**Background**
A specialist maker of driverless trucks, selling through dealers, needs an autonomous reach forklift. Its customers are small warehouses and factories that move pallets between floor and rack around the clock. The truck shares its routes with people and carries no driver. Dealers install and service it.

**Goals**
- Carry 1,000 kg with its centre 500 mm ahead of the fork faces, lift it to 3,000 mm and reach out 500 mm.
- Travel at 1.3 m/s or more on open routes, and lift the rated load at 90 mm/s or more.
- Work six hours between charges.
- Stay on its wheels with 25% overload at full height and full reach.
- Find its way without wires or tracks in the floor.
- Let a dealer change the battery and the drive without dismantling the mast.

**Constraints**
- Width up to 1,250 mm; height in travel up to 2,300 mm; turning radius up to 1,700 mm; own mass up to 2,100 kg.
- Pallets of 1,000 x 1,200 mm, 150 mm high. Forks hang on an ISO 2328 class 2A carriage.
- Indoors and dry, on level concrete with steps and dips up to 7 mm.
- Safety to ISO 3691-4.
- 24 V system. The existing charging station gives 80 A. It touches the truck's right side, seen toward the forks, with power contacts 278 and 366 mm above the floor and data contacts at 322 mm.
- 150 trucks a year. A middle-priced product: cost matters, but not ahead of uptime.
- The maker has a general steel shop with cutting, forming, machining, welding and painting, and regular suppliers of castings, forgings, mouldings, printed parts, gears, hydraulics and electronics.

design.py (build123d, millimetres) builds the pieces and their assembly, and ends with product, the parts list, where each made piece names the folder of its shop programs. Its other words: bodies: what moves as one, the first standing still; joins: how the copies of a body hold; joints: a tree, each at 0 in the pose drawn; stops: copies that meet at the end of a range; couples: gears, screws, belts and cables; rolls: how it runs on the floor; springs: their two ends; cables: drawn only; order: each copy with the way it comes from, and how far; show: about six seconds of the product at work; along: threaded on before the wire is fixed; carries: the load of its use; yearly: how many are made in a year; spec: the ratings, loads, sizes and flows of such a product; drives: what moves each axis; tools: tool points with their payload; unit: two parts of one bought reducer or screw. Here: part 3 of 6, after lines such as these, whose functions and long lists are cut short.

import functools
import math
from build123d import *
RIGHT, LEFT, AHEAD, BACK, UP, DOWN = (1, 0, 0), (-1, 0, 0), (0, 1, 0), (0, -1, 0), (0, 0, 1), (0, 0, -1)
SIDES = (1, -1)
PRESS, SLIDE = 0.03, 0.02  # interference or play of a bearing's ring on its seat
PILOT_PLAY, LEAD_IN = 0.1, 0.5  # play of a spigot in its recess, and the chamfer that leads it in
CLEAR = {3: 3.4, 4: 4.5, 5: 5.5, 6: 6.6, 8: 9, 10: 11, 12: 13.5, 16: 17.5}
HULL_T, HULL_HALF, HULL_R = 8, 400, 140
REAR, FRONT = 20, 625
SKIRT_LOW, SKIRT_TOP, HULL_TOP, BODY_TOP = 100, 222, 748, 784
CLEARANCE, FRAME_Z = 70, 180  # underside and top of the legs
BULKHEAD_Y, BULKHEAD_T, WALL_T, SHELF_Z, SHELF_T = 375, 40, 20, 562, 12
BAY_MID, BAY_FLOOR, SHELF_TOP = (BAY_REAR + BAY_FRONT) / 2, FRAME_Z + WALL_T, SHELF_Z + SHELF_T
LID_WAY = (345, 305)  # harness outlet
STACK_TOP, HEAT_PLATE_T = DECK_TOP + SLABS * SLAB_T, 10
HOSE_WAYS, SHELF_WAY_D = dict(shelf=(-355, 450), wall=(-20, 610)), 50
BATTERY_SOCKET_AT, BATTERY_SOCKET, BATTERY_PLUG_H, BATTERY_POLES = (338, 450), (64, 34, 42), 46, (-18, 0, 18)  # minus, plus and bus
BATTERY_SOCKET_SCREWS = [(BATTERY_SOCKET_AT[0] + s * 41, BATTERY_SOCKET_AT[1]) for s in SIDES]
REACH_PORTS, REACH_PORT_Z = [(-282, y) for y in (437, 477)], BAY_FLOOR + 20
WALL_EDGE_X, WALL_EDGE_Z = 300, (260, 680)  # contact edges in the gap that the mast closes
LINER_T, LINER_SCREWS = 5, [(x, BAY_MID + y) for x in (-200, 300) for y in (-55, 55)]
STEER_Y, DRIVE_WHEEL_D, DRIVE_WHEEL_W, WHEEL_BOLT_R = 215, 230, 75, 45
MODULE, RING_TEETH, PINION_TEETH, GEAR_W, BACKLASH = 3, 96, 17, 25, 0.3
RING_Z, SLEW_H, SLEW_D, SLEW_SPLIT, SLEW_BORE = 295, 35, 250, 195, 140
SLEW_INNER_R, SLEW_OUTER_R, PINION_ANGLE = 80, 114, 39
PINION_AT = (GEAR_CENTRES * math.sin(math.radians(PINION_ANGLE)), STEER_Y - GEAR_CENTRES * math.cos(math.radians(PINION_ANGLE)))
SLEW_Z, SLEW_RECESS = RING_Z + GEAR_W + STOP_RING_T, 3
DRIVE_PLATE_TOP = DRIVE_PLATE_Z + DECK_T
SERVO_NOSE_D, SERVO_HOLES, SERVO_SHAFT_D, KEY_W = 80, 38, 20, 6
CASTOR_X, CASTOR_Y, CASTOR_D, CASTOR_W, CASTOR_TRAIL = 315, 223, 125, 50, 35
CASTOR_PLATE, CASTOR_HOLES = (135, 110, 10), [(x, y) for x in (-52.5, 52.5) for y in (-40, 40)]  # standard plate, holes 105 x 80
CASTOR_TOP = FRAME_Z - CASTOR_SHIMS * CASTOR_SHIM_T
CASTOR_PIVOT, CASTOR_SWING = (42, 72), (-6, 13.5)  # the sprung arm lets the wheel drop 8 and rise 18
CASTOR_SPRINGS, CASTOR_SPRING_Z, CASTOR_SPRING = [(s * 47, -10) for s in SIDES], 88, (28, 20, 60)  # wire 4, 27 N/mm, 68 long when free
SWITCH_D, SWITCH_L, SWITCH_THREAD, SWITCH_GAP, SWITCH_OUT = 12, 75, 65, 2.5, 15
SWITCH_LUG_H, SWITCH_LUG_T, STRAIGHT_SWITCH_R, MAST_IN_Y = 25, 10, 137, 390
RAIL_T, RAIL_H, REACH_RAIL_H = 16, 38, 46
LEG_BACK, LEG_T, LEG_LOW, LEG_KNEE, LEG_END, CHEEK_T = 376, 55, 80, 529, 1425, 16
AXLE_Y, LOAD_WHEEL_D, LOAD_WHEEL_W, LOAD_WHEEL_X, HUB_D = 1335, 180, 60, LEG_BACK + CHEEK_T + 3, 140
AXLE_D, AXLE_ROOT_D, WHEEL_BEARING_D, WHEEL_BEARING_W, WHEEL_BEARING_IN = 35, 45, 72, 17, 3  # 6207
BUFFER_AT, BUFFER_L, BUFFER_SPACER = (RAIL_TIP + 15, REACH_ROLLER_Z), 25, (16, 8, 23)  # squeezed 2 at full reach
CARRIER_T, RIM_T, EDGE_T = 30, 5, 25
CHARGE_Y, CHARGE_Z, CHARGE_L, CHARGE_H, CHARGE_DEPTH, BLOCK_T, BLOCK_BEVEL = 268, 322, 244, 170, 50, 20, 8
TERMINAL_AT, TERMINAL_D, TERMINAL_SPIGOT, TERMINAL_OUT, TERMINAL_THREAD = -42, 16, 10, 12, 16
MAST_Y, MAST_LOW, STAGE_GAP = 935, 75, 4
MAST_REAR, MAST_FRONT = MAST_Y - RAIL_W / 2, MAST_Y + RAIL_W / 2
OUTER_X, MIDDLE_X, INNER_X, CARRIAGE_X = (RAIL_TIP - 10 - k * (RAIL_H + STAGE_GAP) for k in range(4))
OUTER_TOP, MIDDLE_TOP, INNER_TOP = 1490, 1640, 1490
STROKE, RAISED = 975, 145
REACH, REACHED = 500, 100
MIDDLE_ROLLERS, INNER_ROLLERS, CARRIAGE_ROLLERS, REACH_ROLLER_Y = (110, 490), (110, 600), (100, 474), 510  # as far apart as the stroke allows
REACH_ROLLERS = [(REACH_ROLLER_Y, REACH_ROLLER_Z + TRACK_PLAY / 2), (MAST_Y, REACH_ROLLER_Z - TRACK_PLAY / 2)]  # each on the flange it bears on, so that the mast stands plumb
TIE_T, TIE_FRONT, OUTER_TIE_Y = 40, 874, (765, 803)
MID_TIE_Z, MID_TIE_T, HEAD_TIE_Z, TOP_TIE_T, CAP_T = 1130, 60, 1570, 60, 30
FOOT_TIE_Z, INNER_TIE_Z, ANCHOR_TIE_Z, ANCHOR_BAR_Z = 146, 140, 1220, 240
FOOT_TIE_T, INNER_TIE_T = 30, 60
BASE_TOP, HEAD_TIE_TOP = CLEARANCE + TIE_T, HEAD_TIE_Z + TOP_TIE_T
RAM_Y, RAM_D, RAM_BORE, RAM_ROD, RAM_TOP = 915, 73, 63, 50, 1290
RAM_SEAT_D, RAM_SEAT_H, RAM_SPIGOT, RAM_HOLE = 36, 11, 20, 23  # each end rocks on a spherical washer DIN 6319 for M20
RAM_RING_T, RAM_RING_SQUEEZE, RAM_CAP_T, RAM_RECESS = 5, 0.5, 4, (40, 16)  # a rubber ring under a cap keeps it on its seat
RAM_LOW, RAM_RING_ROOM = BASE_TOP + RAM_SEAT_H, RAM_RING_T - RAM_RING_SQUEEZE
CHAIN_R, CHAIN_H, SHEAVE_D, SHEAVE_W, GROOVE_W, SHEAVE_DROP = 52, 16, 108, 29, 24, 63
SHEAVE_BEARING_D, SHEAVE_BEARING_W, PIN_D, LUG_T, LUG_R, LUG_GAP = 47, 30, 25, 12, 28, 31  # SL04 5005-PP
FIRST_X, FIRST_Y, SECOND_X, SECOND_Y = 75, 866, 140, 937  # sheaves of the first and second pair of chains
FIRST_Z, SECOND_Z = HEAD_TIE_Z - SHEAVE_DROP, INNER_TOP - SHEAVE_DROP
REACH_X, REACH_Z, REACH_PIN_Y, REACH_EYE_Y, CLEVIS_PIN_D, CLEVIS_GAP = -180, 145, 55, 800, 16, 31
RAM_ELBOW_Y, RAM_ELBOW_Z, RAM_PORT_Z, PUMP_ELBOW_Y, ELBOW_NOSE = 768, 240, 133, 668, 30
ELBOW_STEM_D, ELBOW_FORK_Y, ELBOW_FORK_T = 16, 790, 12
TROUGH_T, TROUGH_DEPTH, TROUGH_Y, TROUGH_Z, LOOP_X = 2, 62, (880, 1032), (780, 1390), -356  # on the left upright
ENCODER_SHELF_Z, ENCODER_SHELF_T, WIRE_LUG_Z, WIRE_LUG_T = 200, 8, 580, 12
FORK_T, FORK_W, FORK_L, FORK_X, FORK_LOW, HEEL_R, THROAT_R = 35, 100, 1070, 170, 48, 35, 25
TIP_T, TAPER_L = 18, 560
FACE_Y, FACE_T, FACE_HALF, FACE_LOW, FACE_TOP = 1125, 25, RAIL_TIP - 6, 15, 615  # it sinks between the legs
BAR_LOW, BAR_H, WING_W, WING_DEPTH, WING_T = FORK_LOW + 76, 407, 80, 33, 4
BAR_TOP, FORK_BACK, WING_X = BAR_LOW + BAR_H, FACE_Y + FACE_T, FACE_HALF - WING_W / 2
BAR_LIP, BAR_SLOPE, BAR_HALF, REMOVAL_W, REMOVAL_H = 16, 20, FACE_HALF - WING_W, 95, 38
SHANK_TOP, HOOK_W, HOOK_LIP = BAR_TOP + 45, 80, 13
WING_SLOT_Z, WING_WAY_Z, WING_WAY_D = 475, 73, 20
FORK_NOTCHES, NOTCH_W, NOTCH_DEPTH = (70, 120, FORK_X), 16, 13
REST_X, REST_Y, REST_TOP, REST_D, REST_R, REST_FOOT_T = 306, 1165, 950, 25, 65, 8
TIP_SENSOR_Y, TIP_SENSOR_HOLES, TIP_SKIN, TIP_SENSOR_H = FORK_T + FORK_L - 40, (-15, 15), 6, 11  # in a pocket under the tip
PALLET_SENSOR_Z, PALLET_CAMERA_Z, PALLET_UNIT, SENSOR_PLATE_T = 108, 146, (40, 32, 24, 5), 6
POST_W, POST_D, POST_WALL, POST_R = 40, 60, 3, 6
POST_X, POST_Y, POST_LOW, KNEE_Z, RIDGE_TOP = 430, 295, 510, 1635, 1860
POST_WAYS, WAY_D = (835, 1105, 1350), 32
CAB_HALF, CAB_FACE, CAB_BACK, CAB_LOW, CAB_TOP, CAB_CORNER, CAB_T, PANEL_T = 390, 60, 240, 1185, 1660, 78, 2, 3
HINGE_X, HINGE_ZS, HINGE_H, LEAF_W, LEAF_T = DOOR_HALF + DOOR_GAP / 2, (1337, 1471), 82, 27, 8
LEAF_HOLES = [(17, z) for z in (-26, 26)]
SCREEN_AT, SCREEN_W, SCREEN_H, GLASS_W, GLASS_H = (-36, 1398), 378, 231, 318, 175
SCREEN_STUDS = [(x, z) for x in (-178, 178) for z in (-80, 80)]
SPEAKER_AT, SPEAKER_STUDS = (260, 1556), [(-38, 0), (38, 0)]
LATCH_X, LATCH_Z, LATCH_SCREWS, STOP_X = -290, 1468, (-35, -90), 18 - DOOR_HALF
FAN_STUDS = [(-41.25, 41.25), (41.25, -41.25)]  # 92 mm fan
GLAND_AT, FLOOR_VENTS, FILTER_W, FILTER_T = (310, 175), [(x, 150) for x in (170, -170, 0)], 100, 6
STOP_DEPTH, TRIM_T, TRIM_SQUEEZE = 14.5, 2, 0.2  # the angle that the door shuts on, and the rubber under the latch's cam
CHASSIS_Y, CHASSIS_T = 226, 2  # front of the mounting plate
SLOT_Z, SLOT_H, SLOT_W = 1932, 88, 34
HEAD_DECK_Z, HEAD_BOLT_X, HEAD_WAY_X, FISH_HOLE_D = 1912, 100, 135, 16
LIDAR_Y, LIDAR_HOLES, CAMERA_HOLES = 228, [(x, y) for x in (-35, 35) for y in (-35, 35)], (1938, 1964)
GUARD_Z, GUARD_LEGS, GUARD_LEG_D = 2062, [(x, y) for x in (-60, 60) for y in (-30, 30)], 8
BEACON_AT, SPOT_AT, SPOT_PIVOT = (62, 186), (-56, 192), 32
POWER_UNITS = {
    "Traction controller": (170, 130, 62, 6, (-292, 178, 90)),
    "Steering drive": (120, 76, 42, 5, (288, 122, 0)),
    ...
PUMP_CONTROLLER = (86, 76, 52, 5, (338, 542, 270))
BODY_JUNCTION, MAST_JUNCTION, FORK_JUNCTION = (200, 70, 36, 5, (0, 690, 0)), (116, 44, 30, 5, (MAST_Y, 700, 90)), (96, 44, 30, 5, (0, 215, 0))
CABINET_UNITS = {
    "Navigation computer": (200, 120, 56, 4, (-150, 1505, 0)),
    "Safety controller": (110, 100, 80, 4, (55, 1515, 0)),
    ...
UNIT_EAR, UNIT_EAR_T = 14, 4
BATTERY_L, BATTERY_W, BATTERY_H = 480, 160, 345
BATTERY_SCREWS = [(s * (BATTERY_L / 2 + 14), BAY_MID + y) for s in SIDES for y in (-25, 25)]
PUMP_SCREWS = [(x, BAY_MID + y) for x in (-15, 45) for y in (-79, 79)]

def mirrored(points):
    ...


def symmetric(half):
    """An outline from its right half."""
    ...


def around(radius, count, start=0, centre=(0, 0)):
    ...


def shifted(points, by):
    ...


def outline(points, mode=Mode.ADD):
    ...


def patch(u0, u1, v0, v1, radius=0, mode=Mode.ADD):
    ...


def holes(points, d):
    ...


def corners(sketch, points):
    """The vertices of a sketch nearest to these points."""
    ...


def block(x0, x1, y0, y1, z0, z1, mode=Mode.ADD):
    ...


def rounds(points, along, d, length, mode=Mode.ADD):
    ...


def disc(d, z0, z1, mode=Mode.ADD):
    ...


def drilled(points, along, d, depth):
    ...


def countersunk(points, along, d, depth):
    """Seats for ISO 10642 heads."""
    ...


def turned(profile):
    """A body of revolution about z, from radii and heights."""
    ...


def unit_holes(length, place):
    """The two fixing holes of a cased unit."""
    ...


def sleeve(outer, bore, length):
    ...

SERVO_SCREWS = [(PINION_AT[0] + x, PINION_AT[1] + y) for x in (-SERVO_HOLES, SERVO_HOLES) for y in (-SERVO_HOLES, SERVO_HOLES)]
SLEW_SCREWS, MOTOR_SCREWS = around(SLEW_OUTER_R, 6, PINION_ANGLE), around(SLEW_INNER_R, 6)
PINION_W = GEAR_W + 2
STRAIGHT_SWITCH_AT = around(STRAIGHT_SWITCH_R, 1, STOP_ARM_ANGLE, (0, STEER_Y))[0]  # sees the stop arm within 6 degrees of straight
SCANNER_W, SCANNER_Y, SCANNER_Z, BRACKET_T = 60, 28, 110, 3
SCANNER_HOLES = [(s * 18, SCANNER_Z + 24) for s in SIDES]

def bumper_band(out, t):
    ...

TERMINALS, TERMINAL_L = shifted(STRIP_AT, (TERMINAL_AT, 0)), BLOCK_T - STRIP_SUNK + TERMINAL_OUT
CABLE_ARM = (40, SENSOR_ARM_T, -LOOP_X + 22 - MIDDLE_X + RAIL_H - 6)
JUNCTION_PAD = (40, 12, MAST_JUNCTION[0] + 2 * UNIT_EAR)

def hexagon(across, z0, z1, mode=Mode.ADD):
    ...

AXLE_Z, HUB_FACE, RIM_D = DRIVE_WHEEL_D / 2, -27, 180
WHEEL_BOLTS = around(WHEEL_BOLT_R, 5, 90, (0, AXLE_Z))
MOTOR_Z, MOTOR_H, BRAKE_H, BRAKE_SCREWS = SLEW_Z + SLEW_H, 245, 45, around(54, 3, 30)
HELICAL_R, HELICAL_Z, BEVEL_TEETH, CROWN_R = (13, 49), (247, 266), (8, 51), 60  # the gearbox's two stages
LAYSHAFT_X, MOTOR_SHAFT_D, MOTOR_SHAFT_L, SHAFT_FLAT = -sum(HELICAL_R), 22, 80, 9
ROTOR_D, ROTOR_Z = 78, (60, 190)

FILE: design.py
def make_drive_gearbox():
    """Helical stage above, spiral bevel stage beside the wheel."""
    with BuildPart() as part:
        with BuildSketch(Plane.YZ.offset(-45)):
            with Locations((0, AXLE_Z)):
                Circle(68)
            outline([(-64, AXLE_Z), (64, AXLE_Z), (48, 250), (-48, 250)])
        extrude(amount=-58)
        rounds([(-103, 0, AXLE_Z)], LEFT, 104, 12)
        rounds([(-103, y, z) for y, z in around(60, 8, 22.5, (0, AXLE_Z))], LEFT, 11, 7)
        with BuildSketch(Plane.XY.offset(DRIVE_WHEEL_D + 10)):
            Circle(92)
            with Locations((LAYSHAFT_X, 0)):
                Circle(62)
        extrude(amount=RING_Z - DRIVE_WHEEL_D - 22)
        disc(200, RING_Z - 12, RING_Z)
        disc(SLEW_BORE - PILOT_PLAY, RING_Z, SLEW_Z + 10)
        chamfer(part.edges().sort_by(Axis.Z)[-1], 2 * LEAD_IN)
        low, high = HELICAL_Z
        disc(30.1, low - 1, SLEW_Z + 10, Mode.SUBTRACT)
        drilled([(LAYSHAFT_X, 0, low - 1)], UP, 2 * HELICAL_R[1] + 4, high - low + 2)
        drilled([(LAYSHAFT_X, 0, AXLE_Z + CROWN_R - 10)], UP, 20.1, high + 20 - AXLE_Z - CROWN_R)
        drilled([(-51, 0, AXLE_Z)], LEFT, 2 * CROWN_R + 4, 38)
        drilled([(-45, 0, AXLE_Z)], LEFT, 45.1, 52)
        drilled([(x, y, RING_Z) for x, y in MOTOR_SCREWS], DOWN, 8, 24)
    return part.part


def make_gearbox_pinion():
    """Its socket takes the flat of the motor's shaft."""
    low, high = HELICAL_Z
    with BuildPart() as part:
        disc(2 * HELICAL_R[0] - 0.2, low, high + 2)
        disc(30, high + 2, SLEW_Z + 5)
        with BuildSketch(Plane.XY.offset(MOTOR_Z - MOTOR_SHAFT_L)):
            Circle(MOTOR_SHAFT_D / 2)
            patch(SHAFT_FLAT, MOTOR_SHAFT_D, -10, 10, mode=Mode.SUBTRACT)
        extrude(amount=MOTOR_SHAFT_L, mode=Mode.SUBTRACT)
    return part.part


def make_layshaft():
    """Helical wheel above, bevel pinion below."""
    (low, high), wheel, crown = HELICAL_Z, HELICAL_R[1] - 0.1, AXLE_Z + CROWN_R
    with BuildPart() as part:
        turned([(0, crown - 20), (7, crown - 20), (9.5, crown), (10, crown), (10, low), (wheel, low), (wheel, high), (10, high), (10, high + 9), (0, high + 9)])
    return part.part


def make_wheel_shaft():
    with BuildPart() as part:
        rounds([(LAYSHAFT_X - 10.2, 0, AXLE_Z)], LEFT, 2 * CROWN_R, 16)  # crown wheel
        rounds([(HUB_FACE, 0, AXLE_Z)], LEFT, 45, 69.9)
        rounds([(HUB_FACE, 0, AXLE_Z)], LEFT, 116, 17.5)
        rounds([(HUB_FACE, 0, AXLE_Z)], RIGHT, 59.9, 10)
        drilled([(HUB_FACE, y, z) for y, z in WHEEL_BOLTS], LEFT, 10, 17.5)
    return part.part


def make_drive_rim():
    half = DRIVE_WHEEL_W / 2
    with BuildPart() as part:
        rounds([(-half, 0, AXLE_Z)], RIGHT, RIM_D, DRIVE_WHEEL_W)
        drilled([(HUB_FACE, 0, AXLE_Z)], LEFT, 150, half)
        drilled([(HUB_FACE + 12, 0, AXLE_Z)], RIGHT, 150, DRIVE_WHEEL_W)
        drilled([(HUB_FACE, 0, AXLE_Z)], RIGHT, 60, 12)
        drilled([(HUB_FACE, y, z) for y, z in WHEEL_BOLTS], RIGHT, CLEAR[10], 12)
    return part.part


def make_slewing_ring(outer):
    with BuildPart() as part:
        disc(SLEW_D - PILOT_PLAY if outer else SLEW_SPLIT - 0.1, 0, SLEW_H)
        chamfer(part.edges().filter_by(GeomType.CIRCLE), LEAD_IN)
        disc(SLEW_SPLIT if outer else SLEW_BORE, 0, SLEW_H, Mode.SUBTRACT)
        drilled([(x, y, 0) for x, y in (SLEW_SCREWS if outer else MOTOR_SCREWS)], UP, 8 if outer else CLEAR[8], SLEW_H)
    return part.part


def make_traction_motor():
    with BuildPart() as part:
        turned([(0, -10), (69.95, -10), (69.95, 0), (94, 0), (94, 10), (70, 10), (70, 45), (67, 45), (67, MOTOR_H - 40), (70, MOTOR_H - 40), (70, MOTOR_H), (0, MOTOR_H)])
        disc(MOTOR_SHAFT_D + 0.1, -10, MOTOR_H, Mode.SUBTRACT)
        disc(ROTOR_D + 0.8, ROTOR_Z[0] - 0.2, ROTOR_Z[1] + 0.2, Mode.SUBTRACT)
        block(-24, 24, 60, 92, MOTOR_H - 70, MOTOR_H - 5)  # terminal box
        drilled([(x, y, 0) for x, y in MOTOR_SCREWS], UP, CLEAR[8], 10)
        drilled([(x, y, MOTOR_H) for x, y in BRAKE_SCREWS], DOWN, 6, 14)
    return part.part


def make_traction_rotor():
    with BuildPart() as part:
        disc(MOTOR_SHAFT_D, -MOTOR_SHAFT_L, MOTOR_H - 1)
        disc(ROTOR_D, *ROTOR_Z)
        disc(20, MOTOR_H - 1, MOTOR_H + 30)
        block(SHAFT_FLAT, MOTOR_SHAFT_D, -10, 10, -MOTOR_SHAFT_L, -25, Mode.SUBTRACT)
    return part.part


def make_traction_brake():
    with BuildPart() as part:
        turned([(10.1, 0), (63, 0), (63, 8), (60, 8), (60, 14), (63, 14), (63, BRAKE_H), (0, BRAKE_H), (0, 32), (10.1, 32)])
        drilled([(x, y, 0) for x, y in BRAKE_SCREWS], UP, CLEAR[6], BRAKE_H)
    return part.part


def make_traction_encoder():
    with BuildPart() as part:
        disc(58, 0, 30)
        chamfer(part.edges().sort_by(Axis.Z)[-1], 3)
    return part.part


PINION_Z = RING_Z - 1
SERVO_NOSE = DRIVE_PLATE_TOP - PINION_Z - PINION_W - 5


def make_steering_motor():
    with BuildPart() as part:
        disc(SERVO_NOSE_D - 2 * SLIDE, -SERVO_NOSE, 105)
        chamfer(part.edges().sort_by(Axis.Z)[0], 2 * LEAD_IN)
        with BuildSketch():
            RectangleRounded(2 * SERVO_HOLES + 18, 2 * SERVO_HOLES + 18, 8)
            holes(shifted(SERVO_SCREWS, (-PINION_AT[0], -PINION_AT[1])), CLEAR[8])
        extrude(amount=10)
        block(-30, 30, -30, 30, 105, 215)
        disc(56, 215, 240)
        block(-48, -30, -20, 20, 180, 210)  # plugs for motor and encoder
        drilled([(0, 0, -SERVO_NOSE)], UP, 28.1, 45)
    return part.part


KEY_L = 20


def make_steering_shaft():
    with BuildPart() as part:
        turned([(0, 0.5), (SERVO_SHAFT_D / 2 - 0.5, 0.5), (SERVO_SHAFT_D / 2 - 0.01, 1), (SERVO_SHAFT_D / 2 - 0.01, PINION_W), (14, PINION_W), (14, PINION_W + 49.9), (0, PINION_W + 49.9)])
        block(SERVO_SHAFT_D / 2 - 3.5, SERVO_SHAFT_D, -KEY_W / 2, KEY_W / 2, 4, 4 + KEY_L, Mode.SUBTRACT)
        drilled([(0, 0, 0)], UP, 6, 17)
    return part.part


def make_key():
    with BuildPart() as part:
        block(SERVO_SHAFT_D / 2 - 3.5, SERVO_SHAFT_D / 2 + 2.5, -KEY_W / 2, KEY_W / 2, 4, 4 + KEY_L)
    return part.part


CASTOR_HUB_D, CASTOR_PLATE_T, CASTOR_RACE_H, CASTOR_AXLE = 98, 8, 10, (-CASTOR_TRAIL, CASTOR_D / 2)
CASTOR_CROWN, CASTOR_ARM_HALF, CASTOR_STOP = CASTOR_SPRING_Z + CASTOR_SPRING[2], CASTOR_W / 2 + 6.5, (34, 100, 10)  # the stop pin's radius, angle and diameter
CASTOR_RACE_Z = CASTOR_TOP - CASTOR_PLATE_T - CASTOR_RACE_H


def make_castor_plate():
    with BuildPart() as part:
        with BuildSketch(Plane.XY.offset(CASTOR_TOP)):
            RectangleRounded(*CASTOR_PLATE)
            holes(CASTOR_HOLES, CLEAR[10])
        extrude(amount=-CASTOR_PLATE_T)
        disc(90, CASTOR_RACE_Z, CASTOR_TOP - CASTOR_PLATE_T)
        disc(30.1, CASTOR_RACE_Z, CASTOR_TOP - 4, Mode.SUBTRACT)
    return part.part


def make_castor_fork():
    """Swivels under the plate; the arm hinges between its cheeks, and the arm's stop pins run in their slots."""
    (y, z), (radius, angle, pin), wide = CASTOR_PIVOT, CASTOR_STOP, CASTOR_ARM_HALF + 6.5
    with BuildPart() as part:
        with BuildSketch(Plane.YZ):
            outline([(y - 14, z), (y + 14, z), (y + 14, CASTOR_CROWN), (8, CASTOR_CROWN), (20, z + 30)])
            with Locations(CASTOR_PIVOT):
                Circle(14)
                SlotArc(Edge.make_circle(radius, start_angle=angle - CASTOR_SWING[1], end_angle=angle - CASTOR_SWING[0]), pin + 0.1, mode=Mode.SUBTRACT)
        extrude(amount=wide, both=True)
        block(-CASTOR_ARM_HALF - 0.1, CASTOR_ARM_HALF + 0.1, 0, 80, 0, CASTOR_CROWN, Mode.SUBTRACT)
        rounds([(-wide, y, z)], RIGHT, 12, 2 * wide)
        with BuildSketch(Plane.XY.offset(CASTOR_CROWN)):
            patch(-wide, wide, -45, y + 14)
            with Locations((0, CASTOR_SPRINGS[0][1])):
                SlotCenterToCenter(2 * CASTOR_SPRINGS[0][0], CASTOR_SPRING[0] + 4)
        extrude(amount=CASTOR_RACE_Z - 0.1 - CASTOR_CROWN)
        rounds(level(CASTOR_SPRINGS, CASTOR_CROWN), DOWN, CASTOR_SPRING[1] - 2, 6)
        disc(30, CASTOR_CROWN, CASTOR_TOP - 5)
    return part.part


def make_castor_arm():
    """Carries the wheel's axle and the springs' lower seats."""
    (radius, angle, pin), gap = CASTOR_STOP, CASTOR_W / 2 + 0.5
    stop = around(radius, 1, angle, CASTOR_PIVOT)[0]
    with BuildPart() as part:
        with BuildSketch(Plane.YZ):
            outline([shifted([CASTOR_AXLE], (0, -16))[0], shifted([CASTOR_PIVOT], (0, -12))[0], shifted([stop], (10, 0))[0], shifted([stop], (0, 10))[0], shifted([CASTOR_AXLE], (-8, 16))[0]])
            for centre, r in ((CASTOR_AXLE, 18), (CASTOR_PIVOT, 12), (stop, 10)):
                with Locations(centre):
                    Circle(r)
        extrude(amount=CASTOR_ARM_HALF, both=True)
        for x, y in CASTOR_SPRINGS:
            block(*sorted((0, x + math.copysign(15, x))), y - 15, y + 15, CASTOR_SPRING_Z - 6, CASTOR_SPRING_Z)
        rounds(level(CASTOR_SPRINGS, CASTOR_SPRING_Z), UP, CASTOR_SPRING[1] - 2, 6)
        rounds([(-CASTOR_ARM_HALF - 6.5, *stop)], RIGHT, pin, 2 * CASTOR_ARM_HALF + 13)
        block(-gap, gap, -80, 80, 0, CASTOR_CROWN, Mode.SUBTRACT)
        rounds([(-CASTOR_ARM_HALF - 4, *CASTOR_AXLE)], RIGHT, 20, 2 * CASTOR_ARM_HALF + 8)
        rounds([(-gap, *CASTOR_PIVOT)], RIGHT, 22, 2 * gap)
        drilled([(-CASTOR_ARM_HALF, *CASTOR_PIVOT)], RIGHT, 12.1, 2 * CASTOR_ARM_HALF)
    return part.part


def make_safety_switch():
    """Its face lies on z = 0."""
    with BuildPart() as part:
        disc(SWITCH_D, 0, SWITCH_THREAD)
        disc(SWITCH_D - 2, SWITCH_THREAD, SWITCH_L)
    return part.part


PISTON_H, RAM_FOOT, RAM_END_THREAD = 50, 24, 22
RAM_ROD_L = HEAD_TIE_Z - RAM_SEAT_H - RAM_LOW
FOOT_SPIGOT_L, ROD_SPIGOT_L = (RAM_SEAT_H + plate + RAM_RING_ROOM for plate in (TIE_T - RAM_RECESS[1], TOP_TIE_T))
RAM_PORT = (0, -RAM_D / 2, RAM_PORT_Z - RAM_LOW)


def make_ram_barrel():
    height, spigot = RAM_TOP - RAM_LOW, RAM_SPIGOT / 2
    with BuildPart() as part:
        turned([(0, -FOOT_SPIGOT_L), (spigot - 1, -FOOT_SPIGOT_L), (spigot, 1 - FOOT_SPIGOT_L), (spigot, 0), (RAM_D / 2, 0), (RAM_D / 2, height - 45), (RAM_D / 2 + 3, height - 45), (RAM_D / 2 + 3, height), (0, height)])
        block(-12, 12, -RAM_D / 2, 0, 0, RAM_FOOT)  # the port's boss
        disc(RAM_BORE, RAM_FOOT, RAM_FOOT + PISTON_H + STROKE, Mode.SUBTRACT)
        disc(RAM_ROD + 0.1, RAM_FOOT, height, Mode.SUBTRACT)
        drilled([RAM_PORT], AHEAD, 16, 14)
        drilled([(0, 0, -FOOT_SPIGOT_L)], UP, 10, RAM_END_THREAD)
    return part.part


BALL_R, BALL_BORE, BALL_H, BALL_SEAT_BORE, BALL_SEAT_H = 27, 21, 6.3, 23.2, 7.5  # DIN 6319 C and D
BALL_Z = RAM_SEAT_H - BALL_H + math.sqrt(BALL_R ** 2 - (BALL_BORE / 2) ** 2)


def make_ram_seat():
    """Stands on z = 0; its cone is 120 degrees."""
    slope, apex, bore = math.tan(math.radians(30)), BALL_Z - BALL_R / math.cos(math.radians(30)), BALL_SEAT_BORE / 2
    with BuildPart() as part:
        turned([(bore, 0), (RAM_SEAT_D / 2, 0), (RAM_SEAT_D / 2, BALL_SEAT_H), ((BALL_SEAT_H - apex) / slope, BALL_SEAT_H), (bore, apex + bore * slope)])
    return part.part


def make_ram_washer():
    """As it lies in its seat."""
    with BuildPart() as part:
        add(sleeve(RAM_SEAT_D, BALL_BORE, RAM_SEAT_H))
        with Locations((0, 0, BALL_Z)):
            Sphere(BALL_R, mode=Mode.INTERSECT)
    return part.part


def make_ram_elbow():
    """Its stem goes into the barrel's port and passes under the foot tie; the hose swivels on its nose."""
    out, rise = RAM_Y - RAM_D / 2 - RAM_ELBOW_Y, RAM_ELBOW_Z - RAM_PORT_Z
    with BuildPart() as part:
        disc(ELBOW_STEM_D, -12, out)
        hexagon(22, 0, 10)
        block(-11, 11, -11, 11, out - 11, out + 11)
        rounds([(0, 0, out)], AHEAD, ELBOW_STEM_D, rise)
        block(-12, 12, rise - 12, rise + 12, out - 12, out + 12)
        rounds([(0, rise, out)], RIGHT, 20, ELBOW_NOSE)
    return part.part


def make_pump_elbow():
    """Its stem reaches through the front wall, so that it is tightened from outside."""
    out = PUMP_ELBOW_Y - BAY_MID - PUMP_HALF
    with BuildPart() as part:
        disc(16, -12, 0)
        disc(20, 0, out)
        hexagon(24, out - 26, out - 16)
        block(-12, 12, -12, 12, out - 12, out + 12)
        rounds([(0, 0, out)], RIGHT, 20, ELBOW_NOSE)
    return part.part


def make_ram_rod():
    with BuildPart() as part:
        disc(RAM_BORE - 0.1, RAM_FOOT, RAM_FOOT + PISTON_H)
        disc(RAM_ROD, RAM_FOOT, RAM_ROD_L)
        disc(RAM_SPIGOT, RAM_ROD_L, RAM_ROD_L + ROD_SPIGOT_L)
        chamfer(part.edges().sort_by(Axis.Z)[-1], 1)
        drilled([(0, 0, RAM_ROD_L + ROD_SPIGOT_L)], DOWN, 10, RAM_END_THREAD)
    return part.part


REACH_CLOSED, EYE_W = REACH_EYE_Y - REACHED - REACH_PIN_Y, CLEVIS_GAP - 1


def cylinder_eye():
    rounds([(-EYE_W / 2, 0, 0)], RIGHT, 40, EYE_W)
    drilled([(-EYE_W / 2, 0, 0)], RIGHT, CLEVIS_PIN_D, EYE_W)


def make_reach_barrel():
    ports = shifted(REACH_PORTS, (-REACH_X, -REACH_PIN_Y))
    valve_x, valve_y = ports[0][0], (ports[0][1] + ports[1][1]) / 2
    with BuildPart() as part:
        block(-EYE_W / 2, EYE_W / 2, 10, 30, -15, 15)
        cylinder_eye()
        rounds([(0, 30, 0)], AHEAD, 60, REACH + 80)
        block(valve_x - 12, -20, valve_y - 32, valve_y + 32, -25, 20)  # pilot check valves
        rounds([(x, y, 20) for x, y in ports], UP, 16, REACH_PORT_Z - REACH_Z - 20)  # the unions stand above the battery floor
        rounds([(-32, valve_y, 0)], AHEAD, 10, 195)
        rounds([(-12, 45, -30)], AHEAD, 10, valve_y - 65)
        drilled([(0, 40, 0)], AHEAD, 50, REACH + 40)
        drilled([(0, 40, 0)], AHEAD, 28.1, REACH + 70)
    return part.part


def make_reach_rod():
    with BuildPart() as part:
        rounds([(0, 40 - REACH_CLOSED, 0)], AHEAD, 49.9, 40)
        rounds([(0, 40 - REACH_CLOSED, 0)], AHEAD, 28, REACH_CLOSED - 52)
        cylinder_eye()
    return part.part


def make_buffer():
    with BuildPart() as part:
        disc(20, 0, BUFFER_L)
        disc(6, 0, 8, Mode.SUBTRACT)
    return part.part


def make_bumper_edge():
    with BuildPart() as part:
        bumper_band(RIM_T, EDGE_T)
        fillet(part.faces().sort_by(Axis.Y)[0].edges().filter_by(Axis.X), 10)
    return part.part


def make_leg_edge():
    with BuildPart() as part:
        block(-EDGE_T / 2, EDGE_T / 2, LEG_KNEE + 15, AXLE_Y - 100, CLEARANCE + 4, SKIRT_LOW + 4)
        fillet(part.edges().filter_by(Axis.Y), 4)
    return part.part


def make_wall_edge():
    with BuildPart() as part:
        block(-15, 15, 0, EDGE_T, *WALL_EDGE_Z)
        fillet(part.edges().filter_by(Axis.Z), 4)
    return part.part


HOOK_THROAT, HOOK_PLAY, HOOK_DEPTH, HOOK_BEVEL, TOP_HOOK_H, BOTTOM_HOOK_H = BAR_LIP + 0.5, 0.7, 40, 8, 32, 17
FORK_LATCH_Y, FORK_LATCH_Z, FORK_BORE_Z = -12, BAR_TOP - FORK_LOW + TOP_HOOK_H, FORK_T - TIP_SKIN - TIP_SENSOR_H / 2

def make_fork():
    """Origin under the heel, on the shank's back."""
    tip, top, root = FORK_T + FORK_L, SHANK_TOP - FORK_LOW, HOOK_THROAT + HOOK_LIP * math.tan(math.radians(BAR_SLOPE))
    with BuildPart() as part:
        with BuildSketch(Plane.YZ) as side:
            outline([(0, 0), (tip - TAPER_L, 0), (tip, FORK_T - TIP_T), (tip, FORK_T), (FORK_T, FORK_T), (FORK_T, top), (0, top)])
            for corner, radius in (((0, 0), HEEL_R), ((FORK_T, FORK_T), THROAT_R), ((FORK_T, top), 15), ((tip, FORK_T), 4)):
                fillet(corners(side, [corner]), radius)
        extrude(amount=FORK_W / 2, both=True)
        for edge, way, height in ((BAR_TOP - FORK_LOW, 1, TOP_HOOK_H), (BAR_LOW - FORK_LOW - HOOK_PLAY, -1, BOTTOM_HOOK_H)):
            hook = [(0, 0), (0, height), (HOOK_BEVEL - HOOK_DEPTH, height), (-HOOK_DEPTH, height - HOOK_BEVEL), (-HOOK_DEPTH, -HOOK_LIP), (-root, -HOOK_LIP), (-HOOK_THROAT, 0)]
            with BuildSketch(Plane.YZ):
                outline([(y, edge + way * z) for y, z in hook])
            extrude(amount=HOOK_W / 2, both=True)
        drilled([(0, FORK_LATCH_Y, FORK_LATCH_Z)], DOWN, 20, 22)
        drilled([(0, FORK_LATCH_Y, FORK_LATCH_Z)], DOWN, NOTCH_W - 0.5, TOP_HOOK_H + HOOK_LIP)
        block(-8, 8, TIP_SENSOR_Y - 40, tip, 0, FORK_T - TIP_SKIN, Mode.SUBTRACT)
        drilled([(0, 0, FORK_BORE_Z)], AHEAD, 8, TIP_SENSOR_Y)
        countersunk([(0, TIP_SENSOR_Y + y, FORK_T) for y in TIP_SENSOR_HOLES], DOWN, 4, TIP_SKIN)
    return part.part


def make_fork_latch():
    """Its sprung pin drops into a notch of the bar."""
    with BuildPart() as part:
        disc(NOTCH_W - 0.6, 3 - TOP_HOOK_H - NOTCH_DEPTH, 0)
        disc(20, -20, 0)
        disc(22, 0, 14)
        hexagon(17, 14, 22)
    return part.part


def row(length, count):
    return [length * ((k + 0.5) / count - 0.5) for k in range(count)]


STUD_H, PLUG_H, SOCKET_H, SOCKET_Z = 22, 12, 8, 17


def make_unit(length, width, height, d, studs=0, plugs=0, fins=0, sockets=0, far_sockets=0):
    """A cased unit on two ears, with power studs, round plugs or fins on its top and keyed sockets in its sides."""
    with BuildPart() as part:
        with BuildSketch():
            RectangleRounded(length, width, 5)
        extrude(amount=height)
        with BuildSketch():
            RectangleRounded(length + 2 * UNIT_EAR, min(width - 10, 40), 3)
            holes(unit_holes(length, (0, 0, 0)), CLEAR[d])
        extrude(amount=UNIT_EAR_T)
        if studs:
            rounds([(x, 0, height) for x in row(length, studs)], UP, 16, 5)
            rounds([(x, 0, height) for x in row(length, studs)], UP, 8, STUD_H)
        if plugs:
            rounds([(x, 0, height) for x in row(length, plugs)], UP, 15, PLUG_H)
        for k in range(1, fins):
            x = length * (k / fins - 0.5)
            block(x - 3, x + 3, -width, width, height - 10, height, Mode.SUBTRACT)
        for side, count in ((-1, sockets), (1, far_sockets)):
            for x in row(length, count):
                block(x - 7, x + 7, *sorted((side * (width / 2 - 2), side * (width / 2 + SOCKET_H))), SOCKET_Z - 6, SOCKET_Z + 6)
    return part.part


BATTERY_OUTLET, BATTERY_LEAD_ZS = BATTERY_L / 2 + 30, (466, 448, 430)
PLUG_NOSE, PLUG_BARB, PLUG_BARB_Z = (54, 24, 24), 0.5, 14


def make_battery_socket():
    """Its mouth lies flush with the shelf's underside, at z = 0."""
    (length, width, height), (nose_l, nose_w, nose_h) = BATTERY_SOCKET, PLUG_NOSE
    with BuildPart() as part:
        with BuildSketch():
            RectangleRounded(length, width, 3)
        extrude(amount=height)
        with BuildSketch(Plane.XY.offset(SHELF_T)):
            RectangleRounded(length + 32, width - 10, 3)
            holes(shifted(BATTERY_SOCKET_SCREWS, [-v for v in BATTERY_SOCKET_AT]), CLEAR[5])
        extrude(amount=UNIT_EAR_T)
        block(-nose_l / 2 - 0.05, nose_l / 2 + 0.05, -nose_w / 2 - 0.05, nose_w / 2 + 0.05, 0, nose_h + 1, Mode.SUBTRACT)
        block(-6, 6, -nose_w / 2 - 1, nose_w / 2 + 1, PLUG_BARB_Z, nose_h, Mode.SUBTRACT)  # for the plug's barbs
    return part.part


def make_battery_plug():
    """On the battery's own leads; the barbs on its nose's thin walls latch it."""
    nose_l, nose_w, nose_h = PLUG_NOSE
    with BuildPart() as part:
        with BuildSketch():
            RectangleRounded(nose_l + 6, nose_w + 6, 4)
        extrude(amount=-BATTERY_PLUG_H)
        block(-nose_l / 2, nose_l / 2, -nose_w / 2, nose_w / 2, 0, nose_h)
        with BuildSketch(Plane.YZ):
            outline(symmetric([(nose_w / 2 + PLUG_BARB, PLUG_BARB_Z), (nose_w / 2, PLUG_BARB_Z + 4)]))
        extrude(amount=5, both=True)
        block(1.5 - nose_l / 2, nose_l / 2 - 1.5, 1.5 - nose_w / 2, nose_w / 2 - 1.5, 0, nose_h, Mode.SUBTRACT)
    return part.part


def make_battery():
    half = BATTERY_L / 2
    with BuildPart() as part:
        block(-half, half, -BATTERY_W / 2, BATTERY_W / 2, 0, BATTERY_H)
        fillet(part.edges().filter_by(Axis.Z), 6)
        with BuildSketch():
            Rectangle(BATTERY_L + 56, 74)
            holes(shifted(BATTERY_SCREWS, (0, -BAY_MID)), CLEAR[8])
        extrude(amount=6)
        block(half, BATTERY_OUTLET, -74, -46, BATTERY_H - 130, BATTERY_H - 70)  # outlet of its leads
        rounds([(half, s * 55, 120) for s in SIDES], RIGHT, 12, 50)  # pull handle
        rounds([(half + 45, -65, 120)], AHEAD, 18, 130)
    return part.part


PUMP_Z, PUMP_HALF, PUMP_BLOCK_H = 84, 62, 145
COILS, PRESSURE_SENSOR, PUMP_PORTS = [(-30, 40), (-30, 0), (-30, -40), (10, -40), (10, 0)], (46, -44), [(6, 44), (46, 44)]


def make_pump_block():
    """Gear pump, both relief valves, and the coils of the holding, lowering, lift and reach valves."""
    x, z = HOSE_WAYS["wall"]
    with BuildPart() as part:
        with BuildSketch():
            patch(-55, 65, -89, 89, 5)
            holes(shifted(PUMP_SCREWS, (0, -BAY_MID)), CLEAR[8])
        extrude(amount=8)
        block(-50, 60, -PUMP_HALF, PUMP_HALF, 8, PUMP_BLOCK_H)
        rounds([(u, v, PUMP_BLOCK_H) for u, v in COILS], UP, 36, 46)
        rounds([(*PRESSURE_SENSOR, PUMP_BLOCK_H)], UP, 22, 26)
        drilled([(x, PUMP_HALF, z - SHELF_TOP)], BACK, 16, 14)
    return part.part


def make_pump_motor():
    with BuildPart() as part:
        rounds([(60, 0, PUMP_Z)], RIGHT, 125, 190)
        rounds([(250, 0, PUMP_Z)], RIGHT, 110, 22)
        rounds([(225, y, PUMP_Z + 50) for y in (-20, 20)], UP, 10, 26)
    return part.part


def make_oil_tank():
    with BuildPart() as part:
        block(-320, -50, -64, 64, PUMP_Z - 76, PUMP_Z + 76)
        fillet(part.edges().filter_by(Axis.X), 24)
        rounds([(-260, 0, PUMP_Z + 76)], UP, 40, 24)  # filler and breather
    return part.part


SCANNER_BASE_H = 40


def make_scanner_base():
    with BuildPart() as part:
        with BuildSketch():
            RectangleRounded(SCANNER_W, SCANNER_W, 7)
        extrude(amount=SCANNER_BASE_H)
        drilled([(x, SCANNER_W / 2, z - SCANNER_Z) for x, z in SCANNER_HOLES], BACK, 4, 8)
    return part.part


def make_scanner_window():
    with BuildPart() as part:
        turned([(0, 0), (29, 0), (29, 5), (25, 7), (28, 40), (28, 45), (0, 45)])
    return part.part


LIDAR_BASE_H = 72


def make_lidar_base():
    with BuildPart() as part:
        with BuildSketch():
            RectangleRounded(96, 96, 14)
        extrude(amount=LIDAR_BASE_H)
        drilled([(x, y, 0) for x, y in LIDAR_HOLES], UP, 5, 10)
    return part.part


def make_lidar_window():
    with BuildPart() as part:
        turned([(0, 0), (44, 0), (44, 10), (39, 14), (43, 58), (43, 66), (0, 66)])
    return part.part


def make_depth_camera():
    with BuildPart() as part:
        with BuildSketch(Plane.XZ):
            with Locations((0, SLOT_Z)):
                SlotOverall(92, 28, rotation=90)
        extrude(amount=25)
        drilled([(0, -25, SLOT_Z + z) for z in (-28, 0, 28)], AHEAD, 12, 1.5)
        drilled([(0, 0, z) for z in CAMERA_HOLES], BACK, 4, 8)
    return part.part


def make_puck():
    with BuildPart() as part:
        disc(46, 0, 2090 - GUARD_Z - PANEL_T)
        fillet(part.edges().sort_by(Axis.Z)[-1], 18)
    return part.part


def make_beacon_base():
    with BuildPart() as part:
        turned([(0, -16), (11, -16), (11, 0), (37, 0), (37, 6), (22, 10), (22, 40), (0, 40)])
    return part.part


def make_beacon_lens():
    with BuildPart() as part:
        disc(54, 40, 92)
        fillet(part.edges().sort_by(Axis.Z)[-1], 16)
    return part.part


def make_spot_bracket():
    with BuildPart() as part:
        disc(8, -14, 0)
        block(-16, 16, -8, 8, 0, SPOT_PIVOT)
        rounds([(-16, 0, SPOT_PIVOT)], RIGHT, 16, 32)
        block(-12, 12, -8, 8, 4, SPOT_PIVOT + 8, Mode.SUBTRACT)
        rounds([(-20, 0, SPOT_PIVOT)], RIGHT, 8, 40)  # clamp bolt
    return part.part


def make_spot_lamp():
    with BuildPart() as part:
        turned([(0, 44), (24, 44), (42, 62), (42, 84), (0, 84)])
        block(-12, 12, -8, 8, SPOT_PIVOT, 44)
        rounds([(-12, 0, SPOT_PIVOT)], RIGHT, 16, 24)
        drilled([(-12, 0, SPOT_PIVOT)], RIGHT, 8.1, 24)
    return part.part


def make_spot_lens():
    with BuildPart() as part:
        turned([(0, 84), (39, 84), (32, 92), (16, 97), (0, 98)])
    return part.part


def make_small_sensor():
    with BuildPart() as part:
        block(-18, 18, -16, 16, 0, 34)
        rounds([(0, 16, 17)], AHEAD, 20, 4)
        drilled([(s * 9, 0, 0) for s in SIDES], UP, 4, 9)
    return part.part


def make_photocell():
    """Hangs under z = 0 and looks along y."""
    with BuildPart() as part:
        block(-7, 7, -25, 25, -TIP_SENSOR_H, 0)
        drilled([(0, y, 0) for y in TIP_SENSOR_HOLES], DOWN, 4, 8)
    return part.part


PALLET_PLUG_H = 12


def make_pallet_unit(lenses, plugs):
    """Looks along z; its plugs are on its back."""
    length, _, height, _ = PALLET_UNIT
    with BuildPart() as part:
        add(make_unit(*PALLET_UNIT))
        drilled([(x, 0, height) for x in row(length, lenses)], DOWN, 10, 1.5)
        rounds([(x, 0, 0) for x in row(length, plugs)], DOWN, 10, PALLET_PLUG_H)
    return part.part


def make_post_plug():
    with BuildPart() as part:
        with BuildSketch():
            RectangleRounded(POST_W, POST_D, POST_R)
        extrude(amount=-3)
        with BuildSketch():
            RectangleRounded(POST_W - 2 * POST_WALL, POST_D - 2 * POST_WALL, POST_R - POST_WALL)
        extrude(amount=16)
    return part.part


BEZEL_T, BARREL_L = 6, 20


def make_screen():
    with BuildPart() as part:
        with BuildSketch():
            RectangleRounded(SCREEN_W, SCREEN_H, 5)
        extrude(amount=BEZEL_T)
        block(-GLASS_W / 2 - 1.5, GLASS_W / 2 + 1.5, -GLASS_H / 2 - 1.5, GLASS_H / 2 + 1.5, BEZEL_T - 2, BEZEL_T, Mode.SUBTRACT)
        block(20.5 - SCREEN_W / 2, SCREEN_W / 2 - 20.5, 14.5 - SCREEN_H / 2, SCREEN_H / 2 - 14.5, -42, 0)
        rounds([(x, y, 0) for x, y in SCREEN_STUDS], DOWN, 4, 10)
    return part.part


def make_screen_glass():
    with BuildPart() as part:
        block(-GLASS_W / 2, GLASS_W / 2, -GLASS_H / 2, GLASS_H / 2, BEZEL_T - 2, BEZEL_T - 0.5)
    return part.part


def make_fitting(head):
    """A 22 mm panel fitting: its head stands on z = 0, its threaded barrel goes through the panel."""
    with BuildPart() as part:
        turned([(0, -BARREL_L), (11, -BARREL_L), (11, 0), *head])
    return part.part


MUSHROOM = [(14.5, 0), (14.5, 12), (10, 12), (10, 19), (19, 19), (19, 26), (14, 30), (0, 32)]
FLUSH_BUTTON = [(14.5, 0), (14.5, 9), (12, 11), (11, 9.5), (0, 10)]


def make_key_switch():
    with BuildPart() as part:
        add(make_fitting([(14.5, 0), (14.5, 12), (10, 16), (0, 16)]))
        block(-1.2, 1.2, -10, 10, 16, 36)
    return part.part


def make_contact_block():
    with BuildPart() as part:
        disc(30, 0, 9)
        block(-15, 15, -20, 20, 9, 46)
        disc(22, 0, BARREL_L + 2, Mode.SUBTRACT)
    return part.part


def make_ring_nut(d):
    with BuildPart() as part:
        hexagon(d + 6, 0, 5)
        disc(d, 0, 5, Mode.SUBTRACT)
    return part.part


def make_gland(d, bore):
    with BuildPart() as part:
        hexagon(d + 3, 0, 3.5)
        turned([(0, -8), (d / 2, -8), (d / 2, 5.5), (d / 2 + 2.3, 5.5), (d / 2 + 2.3, 17), (d / 2, 22), (0, 22)])
        disc(bore, -8, 22, Mode.SUBTRACT)
    return part.part


def make_bushing(d):
    """Lines a cable's hole; its flange stands on z = 0."""
    r = d / 2
    with BuildPart() as part:
        turned([(r - 1.5, -6), (r, -6), (r, 0), (r + 2, 0), (r + 2, 1.5), (r - 1.5, 1.5)])
    return part.part


def make_aerial():
    with BuildPart() as part:
        disc(6, -10, 0)
        disc(11, 0, 30)
        rounds([(0, 0, 24)], AHEAD, 11, 125)
    return part.part


def make_hinge_leaf(side):
    """side 1 is the leaf on the cabinet, with the pin; -1 that on the door."""
    third = HINGE_H / 6
    with BuildPart() as part:
        block(*sorted((0, side * LEAF_W)), 0, LEAF_T, -HINGE_H / 2, HINGE_H / 2)
        disc(14, -HINGE_H / 2, HINGE_H / 2)
        if side > 0:
            disc(14.6, -third - 0.1, third + 0.1, Mode.SUBTRACT)
            disc(6, -HINGE_H / 2, HINGE_H / 2)
        else:
            disc(14.6, third, HINGE_H, Mode.SUBTRACT)
            disc(14.6, -HINGE_H, -third, Mode.SUBTRACT)
            disc(6.1, -third, third, Mode.SUBTRACT)
        countersunk([(side * x, 0, z) for x, z in LEAF_HOLES], AHEAD, 5, LEAF_T)
    return part.part


CAM_IN = PANEL_T + STOP_DEPTH + TRIM_T - TRIM_SQUEEZE


def make_door_trim():
    with BuildPart() as part:
        block(-3, 3, STOP_DEPTH - 6, STOP_DEPTH + TRIM_T, -40, 40)
        block(-CAB_T / 2, CAB_T / 2, 0, STOP_DEPTH, -40, 40, Mode.SUBTRACT)
    return part.part


def make_latch_plate():
    with BuildPart() as part:
        with BuildSketch():
            with Locations((0, -47)):
                SlotOverall(127, 30, rotation=90)
        extrude(amount=9)
        disc(14.6, 0.5 - CAM_IN, 0)
        disc(10.1, -CAM_IN, 9, Mode.SUBTRACT)
        drilled([(0, y, 0) for y in LATCH_SCREWS], UP, 4, 7)
    return part.part


def make_latch_handle():
    with BuildPart() as part:
        with BuildSketch(Plane.XY.offset(9.1)):
            with Locations((0, -40)):
                SlotOverall(100, 18, rotation=90)
        extrude(amount=6)
        rounds([(0, -81, 15)], UP, 14, 2)  # lock, with its key
        block(-1, 1, -85, -77, 17, 22)
        rounds([(-1, -81, 31)], RIGHT, 22, 2)
        disc(10, -CAM_IN, 10)
        block(-3, 3, -3, 3, -CAM_IN - 2.8, -CAM_IN)
        drilled([(0, 0, -CAM_IN - 2.8)], UP, 4, 9)
    return part.part


def make_latch_cam():
    with BuildPart() as part:
        with BuildSketch(Plane.XY.offset(-CAM_IN)):
            with Locations((-21, 0)):
                SlotOverall(60, 18)
            Rectangle(6.1, 6.1, mode=Mode.SUBTRACT)
        extrude(amount=-3)
        chamfer(part.faces().sort_by(Axis.Z)[-1].outer_wire().edges(), 1.5)
    return part.part


def make_speaker():
    with BuildPart() as part:
        with BuildSketch():
            Circle(33.5)
            SlotOverall(88, 14)
            holes(SPEAKER_STUDS, CLEAR[4])
        extrude(amount=3)
        turned([(0, 3), (31, 3), (20, 18), (20, 32), (0, 32)])
    return part.part


def make_fan():
    with BuildPart() as part:
        with BuildSketch():
            RectangleRounded(92, 92, 5)
            holes(FAN_STUDS + [(x, -y) for x, y in FAN_STUDS], CLEAR[4])
        extrude(amount=4)
        disc(91, 0, 25)
        disc(86, 0, 25, Mode.SUBTRACT)
        disc(34, 3, 25)
        with Locations((0, 0, 11)), PolarLocations(29, 7):
            Box(26, 20, 1.5, rotation=(35, 0, 0))
        block(-44, 44, -3, 3, 21, 25)
        block(-3, 3, -44, 44, 21, 25)
    return part.part


def make_vent_filter():
    """A ribbed frame over a filter mat, hanging under z = 0."""
    with BuildPart() as part:
        with BuildSketch():
            RectangleRounded(FILTER_W, FILTER_W, 6)
            holes(FAN_STUDS, CLEAR[4])
            with GridLocations(0, 12, 1, 6):
                SlotOverall(72, 7, mode=Mode.SUBTRACT)
        extrude(amount=-FILTER_T)
    return part.part


# ---------------------------------------------------------------- places

def facing(point, z_dir, x_dir=None):
    return Plane(point, x_dir=x_dir, z_dir=z_dir).location


def flanks(x, t, z=0):
    """For a side plate from x to x + t, and its twin on the left."""
    return [Pos(x, 0, z), Pos(-x - t, 0, z)]


def overturned(z, t):
    """For a level plate on the right, and the same turned over on the left."""
    return [Pos(0, 0, z), Pos(0, 0, z + t) * Rot(0, 180, 0)]


def uprights(x, raised):
    return [Pos(s * x, MAST_Y, MAST_LOW + raised) * Rot(0, 0, s * 90) for s in SIDES]


def outward(x, y, z):
    """On both sides, with z pointing away from the middle."""
    return [facing((s * x, y, z), (s, 0, 0), AHEAD) for s in SIDES]


def on_door(x, z, out=0):
    return facing((x, CAB_FACE - out, z), BACK, RIGHT)


def on_plate(place):
    return facing((place[0], CHASSIS_Y, place[1]), BACK, RIGHT)


def standing(place, z):
    return Pos(*place[:2], z) * Rot(0, 0, place[2])


def seats(points, way):
    """Fasteners: where each bears on the work, and the way it comes from."""
    return [(p, tuple(way)) for p in points]


def level(points, z):
    return [(x, y, z) for x, y in points]


def across(points, y):
    return [(x, y, z) for x, z in points]


def each_side(x, points, way=1):
    return [((s * x, y, z), (way * s, 0, 0)) for s in SIDES for y, z in points]


MIDDLE_UP, INNER_UP, FORKS_UP = RAISED, 2 * RAISED, 3 * RAISED
REACH_STUBS = [place for y, z in REACH_ROLLERS for place in outward(OUTER_X, y, z)]
MAST_STUBS = [place for x, zs, up in ((MIDDLE_X, MIDDLE_ROLLERS, MIDDLE_UP), (INNER_X, INNER_ROLLERS, INNER_UP), (CARRIAGE_X, CARRIAGE_ROLLERS, FORKS_UP))
              for z in zs for place in outward(x, MAST_Y, z + up)]
SHEAVES = [(s * x, y, z) for x, y, z in ((FIRST_X, FIRST_Y, FIRST_Z + MIDDLE_UP), (SECOND_X, SECOND_Y, SECOND_Z + INNER_UP)) for s in SIDES]
PIN_HEADS = (1, -1, -1, 1)  # the side of each sheave on which its pin's head lies
ANCHORS = [(s * x, y, z, t) for x, y, z, t in ((FIRST_X, FIRST_Y - CHAIN_R, MID_TIE_Z, MID_TIE_T), (SECOND_X, SECOND_Y - CHAIN_R, ANCHOR_TIE_Z + MIDDLE_UP, TIE_T),
                                               (FIRST_X, FIRST_Y + CHAIN_R, INNER_TIE_Z + INNER_UP, INNER_TIE_T), (SECOND_X, SECOND_Y + CHAIN_R, ANCHOR_BAR_Z + FORKS_UP, TIE_T)) for s in SIDES]
CLEVIS_YS, CLEVIS_FACE = (REACH_PIN_Y, REACH_EYE_Y), REACH_X + CLEVIS_GAP / 2 + LUG_T
CASTORS = mirrored([(CASTOR_X, CASTOR_Y)])
CASTOR_SPRING_AT = [p for centre in CASTORS for p in shifted(CASTOR_SPRINGS, centre)]
RAM_SEATS = [facing((0, RAM_Y, BASE_TOP), UP), facing((0, RAM_Y, HEAD_TIE_Z + MIDDLE_UP), DOWN)]
RAM_ENDS = [((0, RAM_Y, RAM_LOW - FOOT_SPIGOT_L), DOWN), ((0, RAM_Y, HEAD_TIE_TOP + RAM_RING_ROOM + MIDDLE_UP), UP)]
SWITCHES = [  # each one's face, the way to its lead, and how far along it its nut lies: steering straight, mast in, forks low
    ((*STRAIGHT_SWITCH_AT, SLEW_Z + SWITCH_GAP), UP, DRIVE_PLATE_TOP - SLEW_Z - SWITCH_GAP),
    ((OUTER_X - WALL_T - SWITCH_GAP, MAST_IN_Y, FRAME_Z - SWITCH_LUG_H), LEFT, SWITCH_OUT + SWITCH_LUG_T),
    ((RAIL_H / 2 - MIDDLE_X, MAST_FRONT + SWITCH_GAP, ENCODER_SHELF_Z - SWITCH_LUG_H), AHEAD, SWITCH_OUT + SWITCH_LUG_T),
]
BEARING_XS = [LOAD_WHEEL_X + WHEEL_BEARING_IN, LOAD_WHEEL_X + LOAD_WHEEL_W - WHEEL_BEARING_IN - WHEEL_BEARING_W]
WHEEL_END = BEARING_XS[1] + WHEEL_BEARING_W
HEAT_TOP, BLOCK_X = STACK_TOP + HEAT_PLATE_T, HULL_HALF + CHARGE_DEPTH
PINION_TURN = (PINION_ANGLE - 90) * (1 + RING_TEETH / PINION_TEETH) + 180 + 180 / PINION_TEETH
BLADE_Z, REST_LOW = FORK_LOW + FORKS_UP, FACE_TOP + FORKS_UP + REST_FOOT_T
CAB_SIDE_IN, DOOR_IN, HEAD_DECK_TOP = CAB_HALF - CAB_T, CAB_FACE + PANEL_T, HEAD_DECK_Z + PANEL_T
CHARGE_CENTRE = (CHARGE_Y, CHARGE_Z)
BUSHINGS = (seats(level(mirrored([LID_WAY]), BODY_TOP), UP) + [seat for z in POST_WAYS for seat in each_side(POST_X - POST_W / 2, [(POST_Y, z)], -1)]
            + seats([(HEAD_WAY_X, POST_Y, RIDGE_TOP + PANEL_T)], UP) + seats(across([HOSE_WAYS["wall"]], FRONT), AHEAD))
TROUGH_CLAMP_Z, HEAD_CLAMP_Z, WING_CLAMP_Z, TRUNK_CLAMP_Z = TROUGH_Z[1] - 30, MIDDLE_TOP - 60 + MIDDLE_UP, WING_SLOT_Z - 50 + FORKS_UP, 530
HEAD_CLAMP_X, ARM_FRONT, PAD_FACE = MIDDLE_X - RAIL_H / 2, MAST_FRONT + CABLE_ARM[1], -OUTER_X - JUNCTION_PAD[1]
CLAMPS = [*(facing(point, AHEAD, RIGHT) for point in ((LOOP_X, TROUGH_Y[0] + TROUGH_T, TROUGH_CLAMP_Z), (LOOP_X, ARM_FRONT, HEAD_CLAMP_Z), (HEAD_CLAMP_X, MAST_FRONT, HEAD_CLAMP_Z))),
          facing((WING_X, FACE_Y, WING_CLAMP_Z), BACK, RIGHT)]
LUGS = shifted(TERMINALS, CHARGE_CENTRE)
LUG_X, BATTERY_Z, SENSOR_FACE = BLOCK_X - TERMINAL_OUT, BAY_FLOOR + LINER_T, FORK_BACK + SENSOR_PLATE_T
ENCODER_Z = ENCODER_SHELF_Z + ENCODER_SHELF_T
UNIT_HOLES = [p for length, *_, place in CABINET_UNITS.values() for p in unit_holes(length, place)]


UNITS = {  # place and sizes, and what is on the case
    name: (place(sizes[4]), sizes[:4], details) for table, place, fittings in (
        (POWER_UNITS, lambda at: standing(at, HEAT_TOP), [dict(studs=5, sockets=2), dict(plugs=5), dict(studs=2, sockets=1), dict(studs=2, sockets=1), dict(studs=4), dict(studs=4), dict(studs=4)]),
        (CABINET_UNITS, on_plate, [dict(fins=14, sockets=6), dict(sockets=5, far_sockets=4), dict(fins=8, sockets=2), dict(sockets=3, far_sockets=4), dict(sockets=7, far_sockets=7)]),
        ({"Pump controller": PUMP_CONTROLLER}, lambda at: standing(at, SHELF_TOP), [dict(studs=3, sockets=1)]),
        ({"Body junction box": BODY_JUNCTION}, lambda at: facing((at[0], BULKHEAD_Y, at[1]), BACK, RIGHT), [dict(sockets=13, far_sockets=11)]),
        ({"Mast junction box": MAST_JUNCTION}, lambda at: facing((PAD_FACE, *at[:2]), LEFT, UP), [dict(plugs=6)]),
        ({"Fork junction box": FORK_JUNCTION}, lambda at: facing((at[0], FACE_Y, at[1] + FORKS_UP), BACK, RIGHT), [dict(sockets=5)]),
    ) for (name, sizes), details in zip(table.items(), fittings)}


def unit(name):
    place, sizes, details = UNITS[name]
    return place * make_unit(*sizes, **details)


def unit_screws(d):
    return [p for length, _, _, size, place in POWER_UNITS.values() if size == d for p in unit_holes(length, place)]
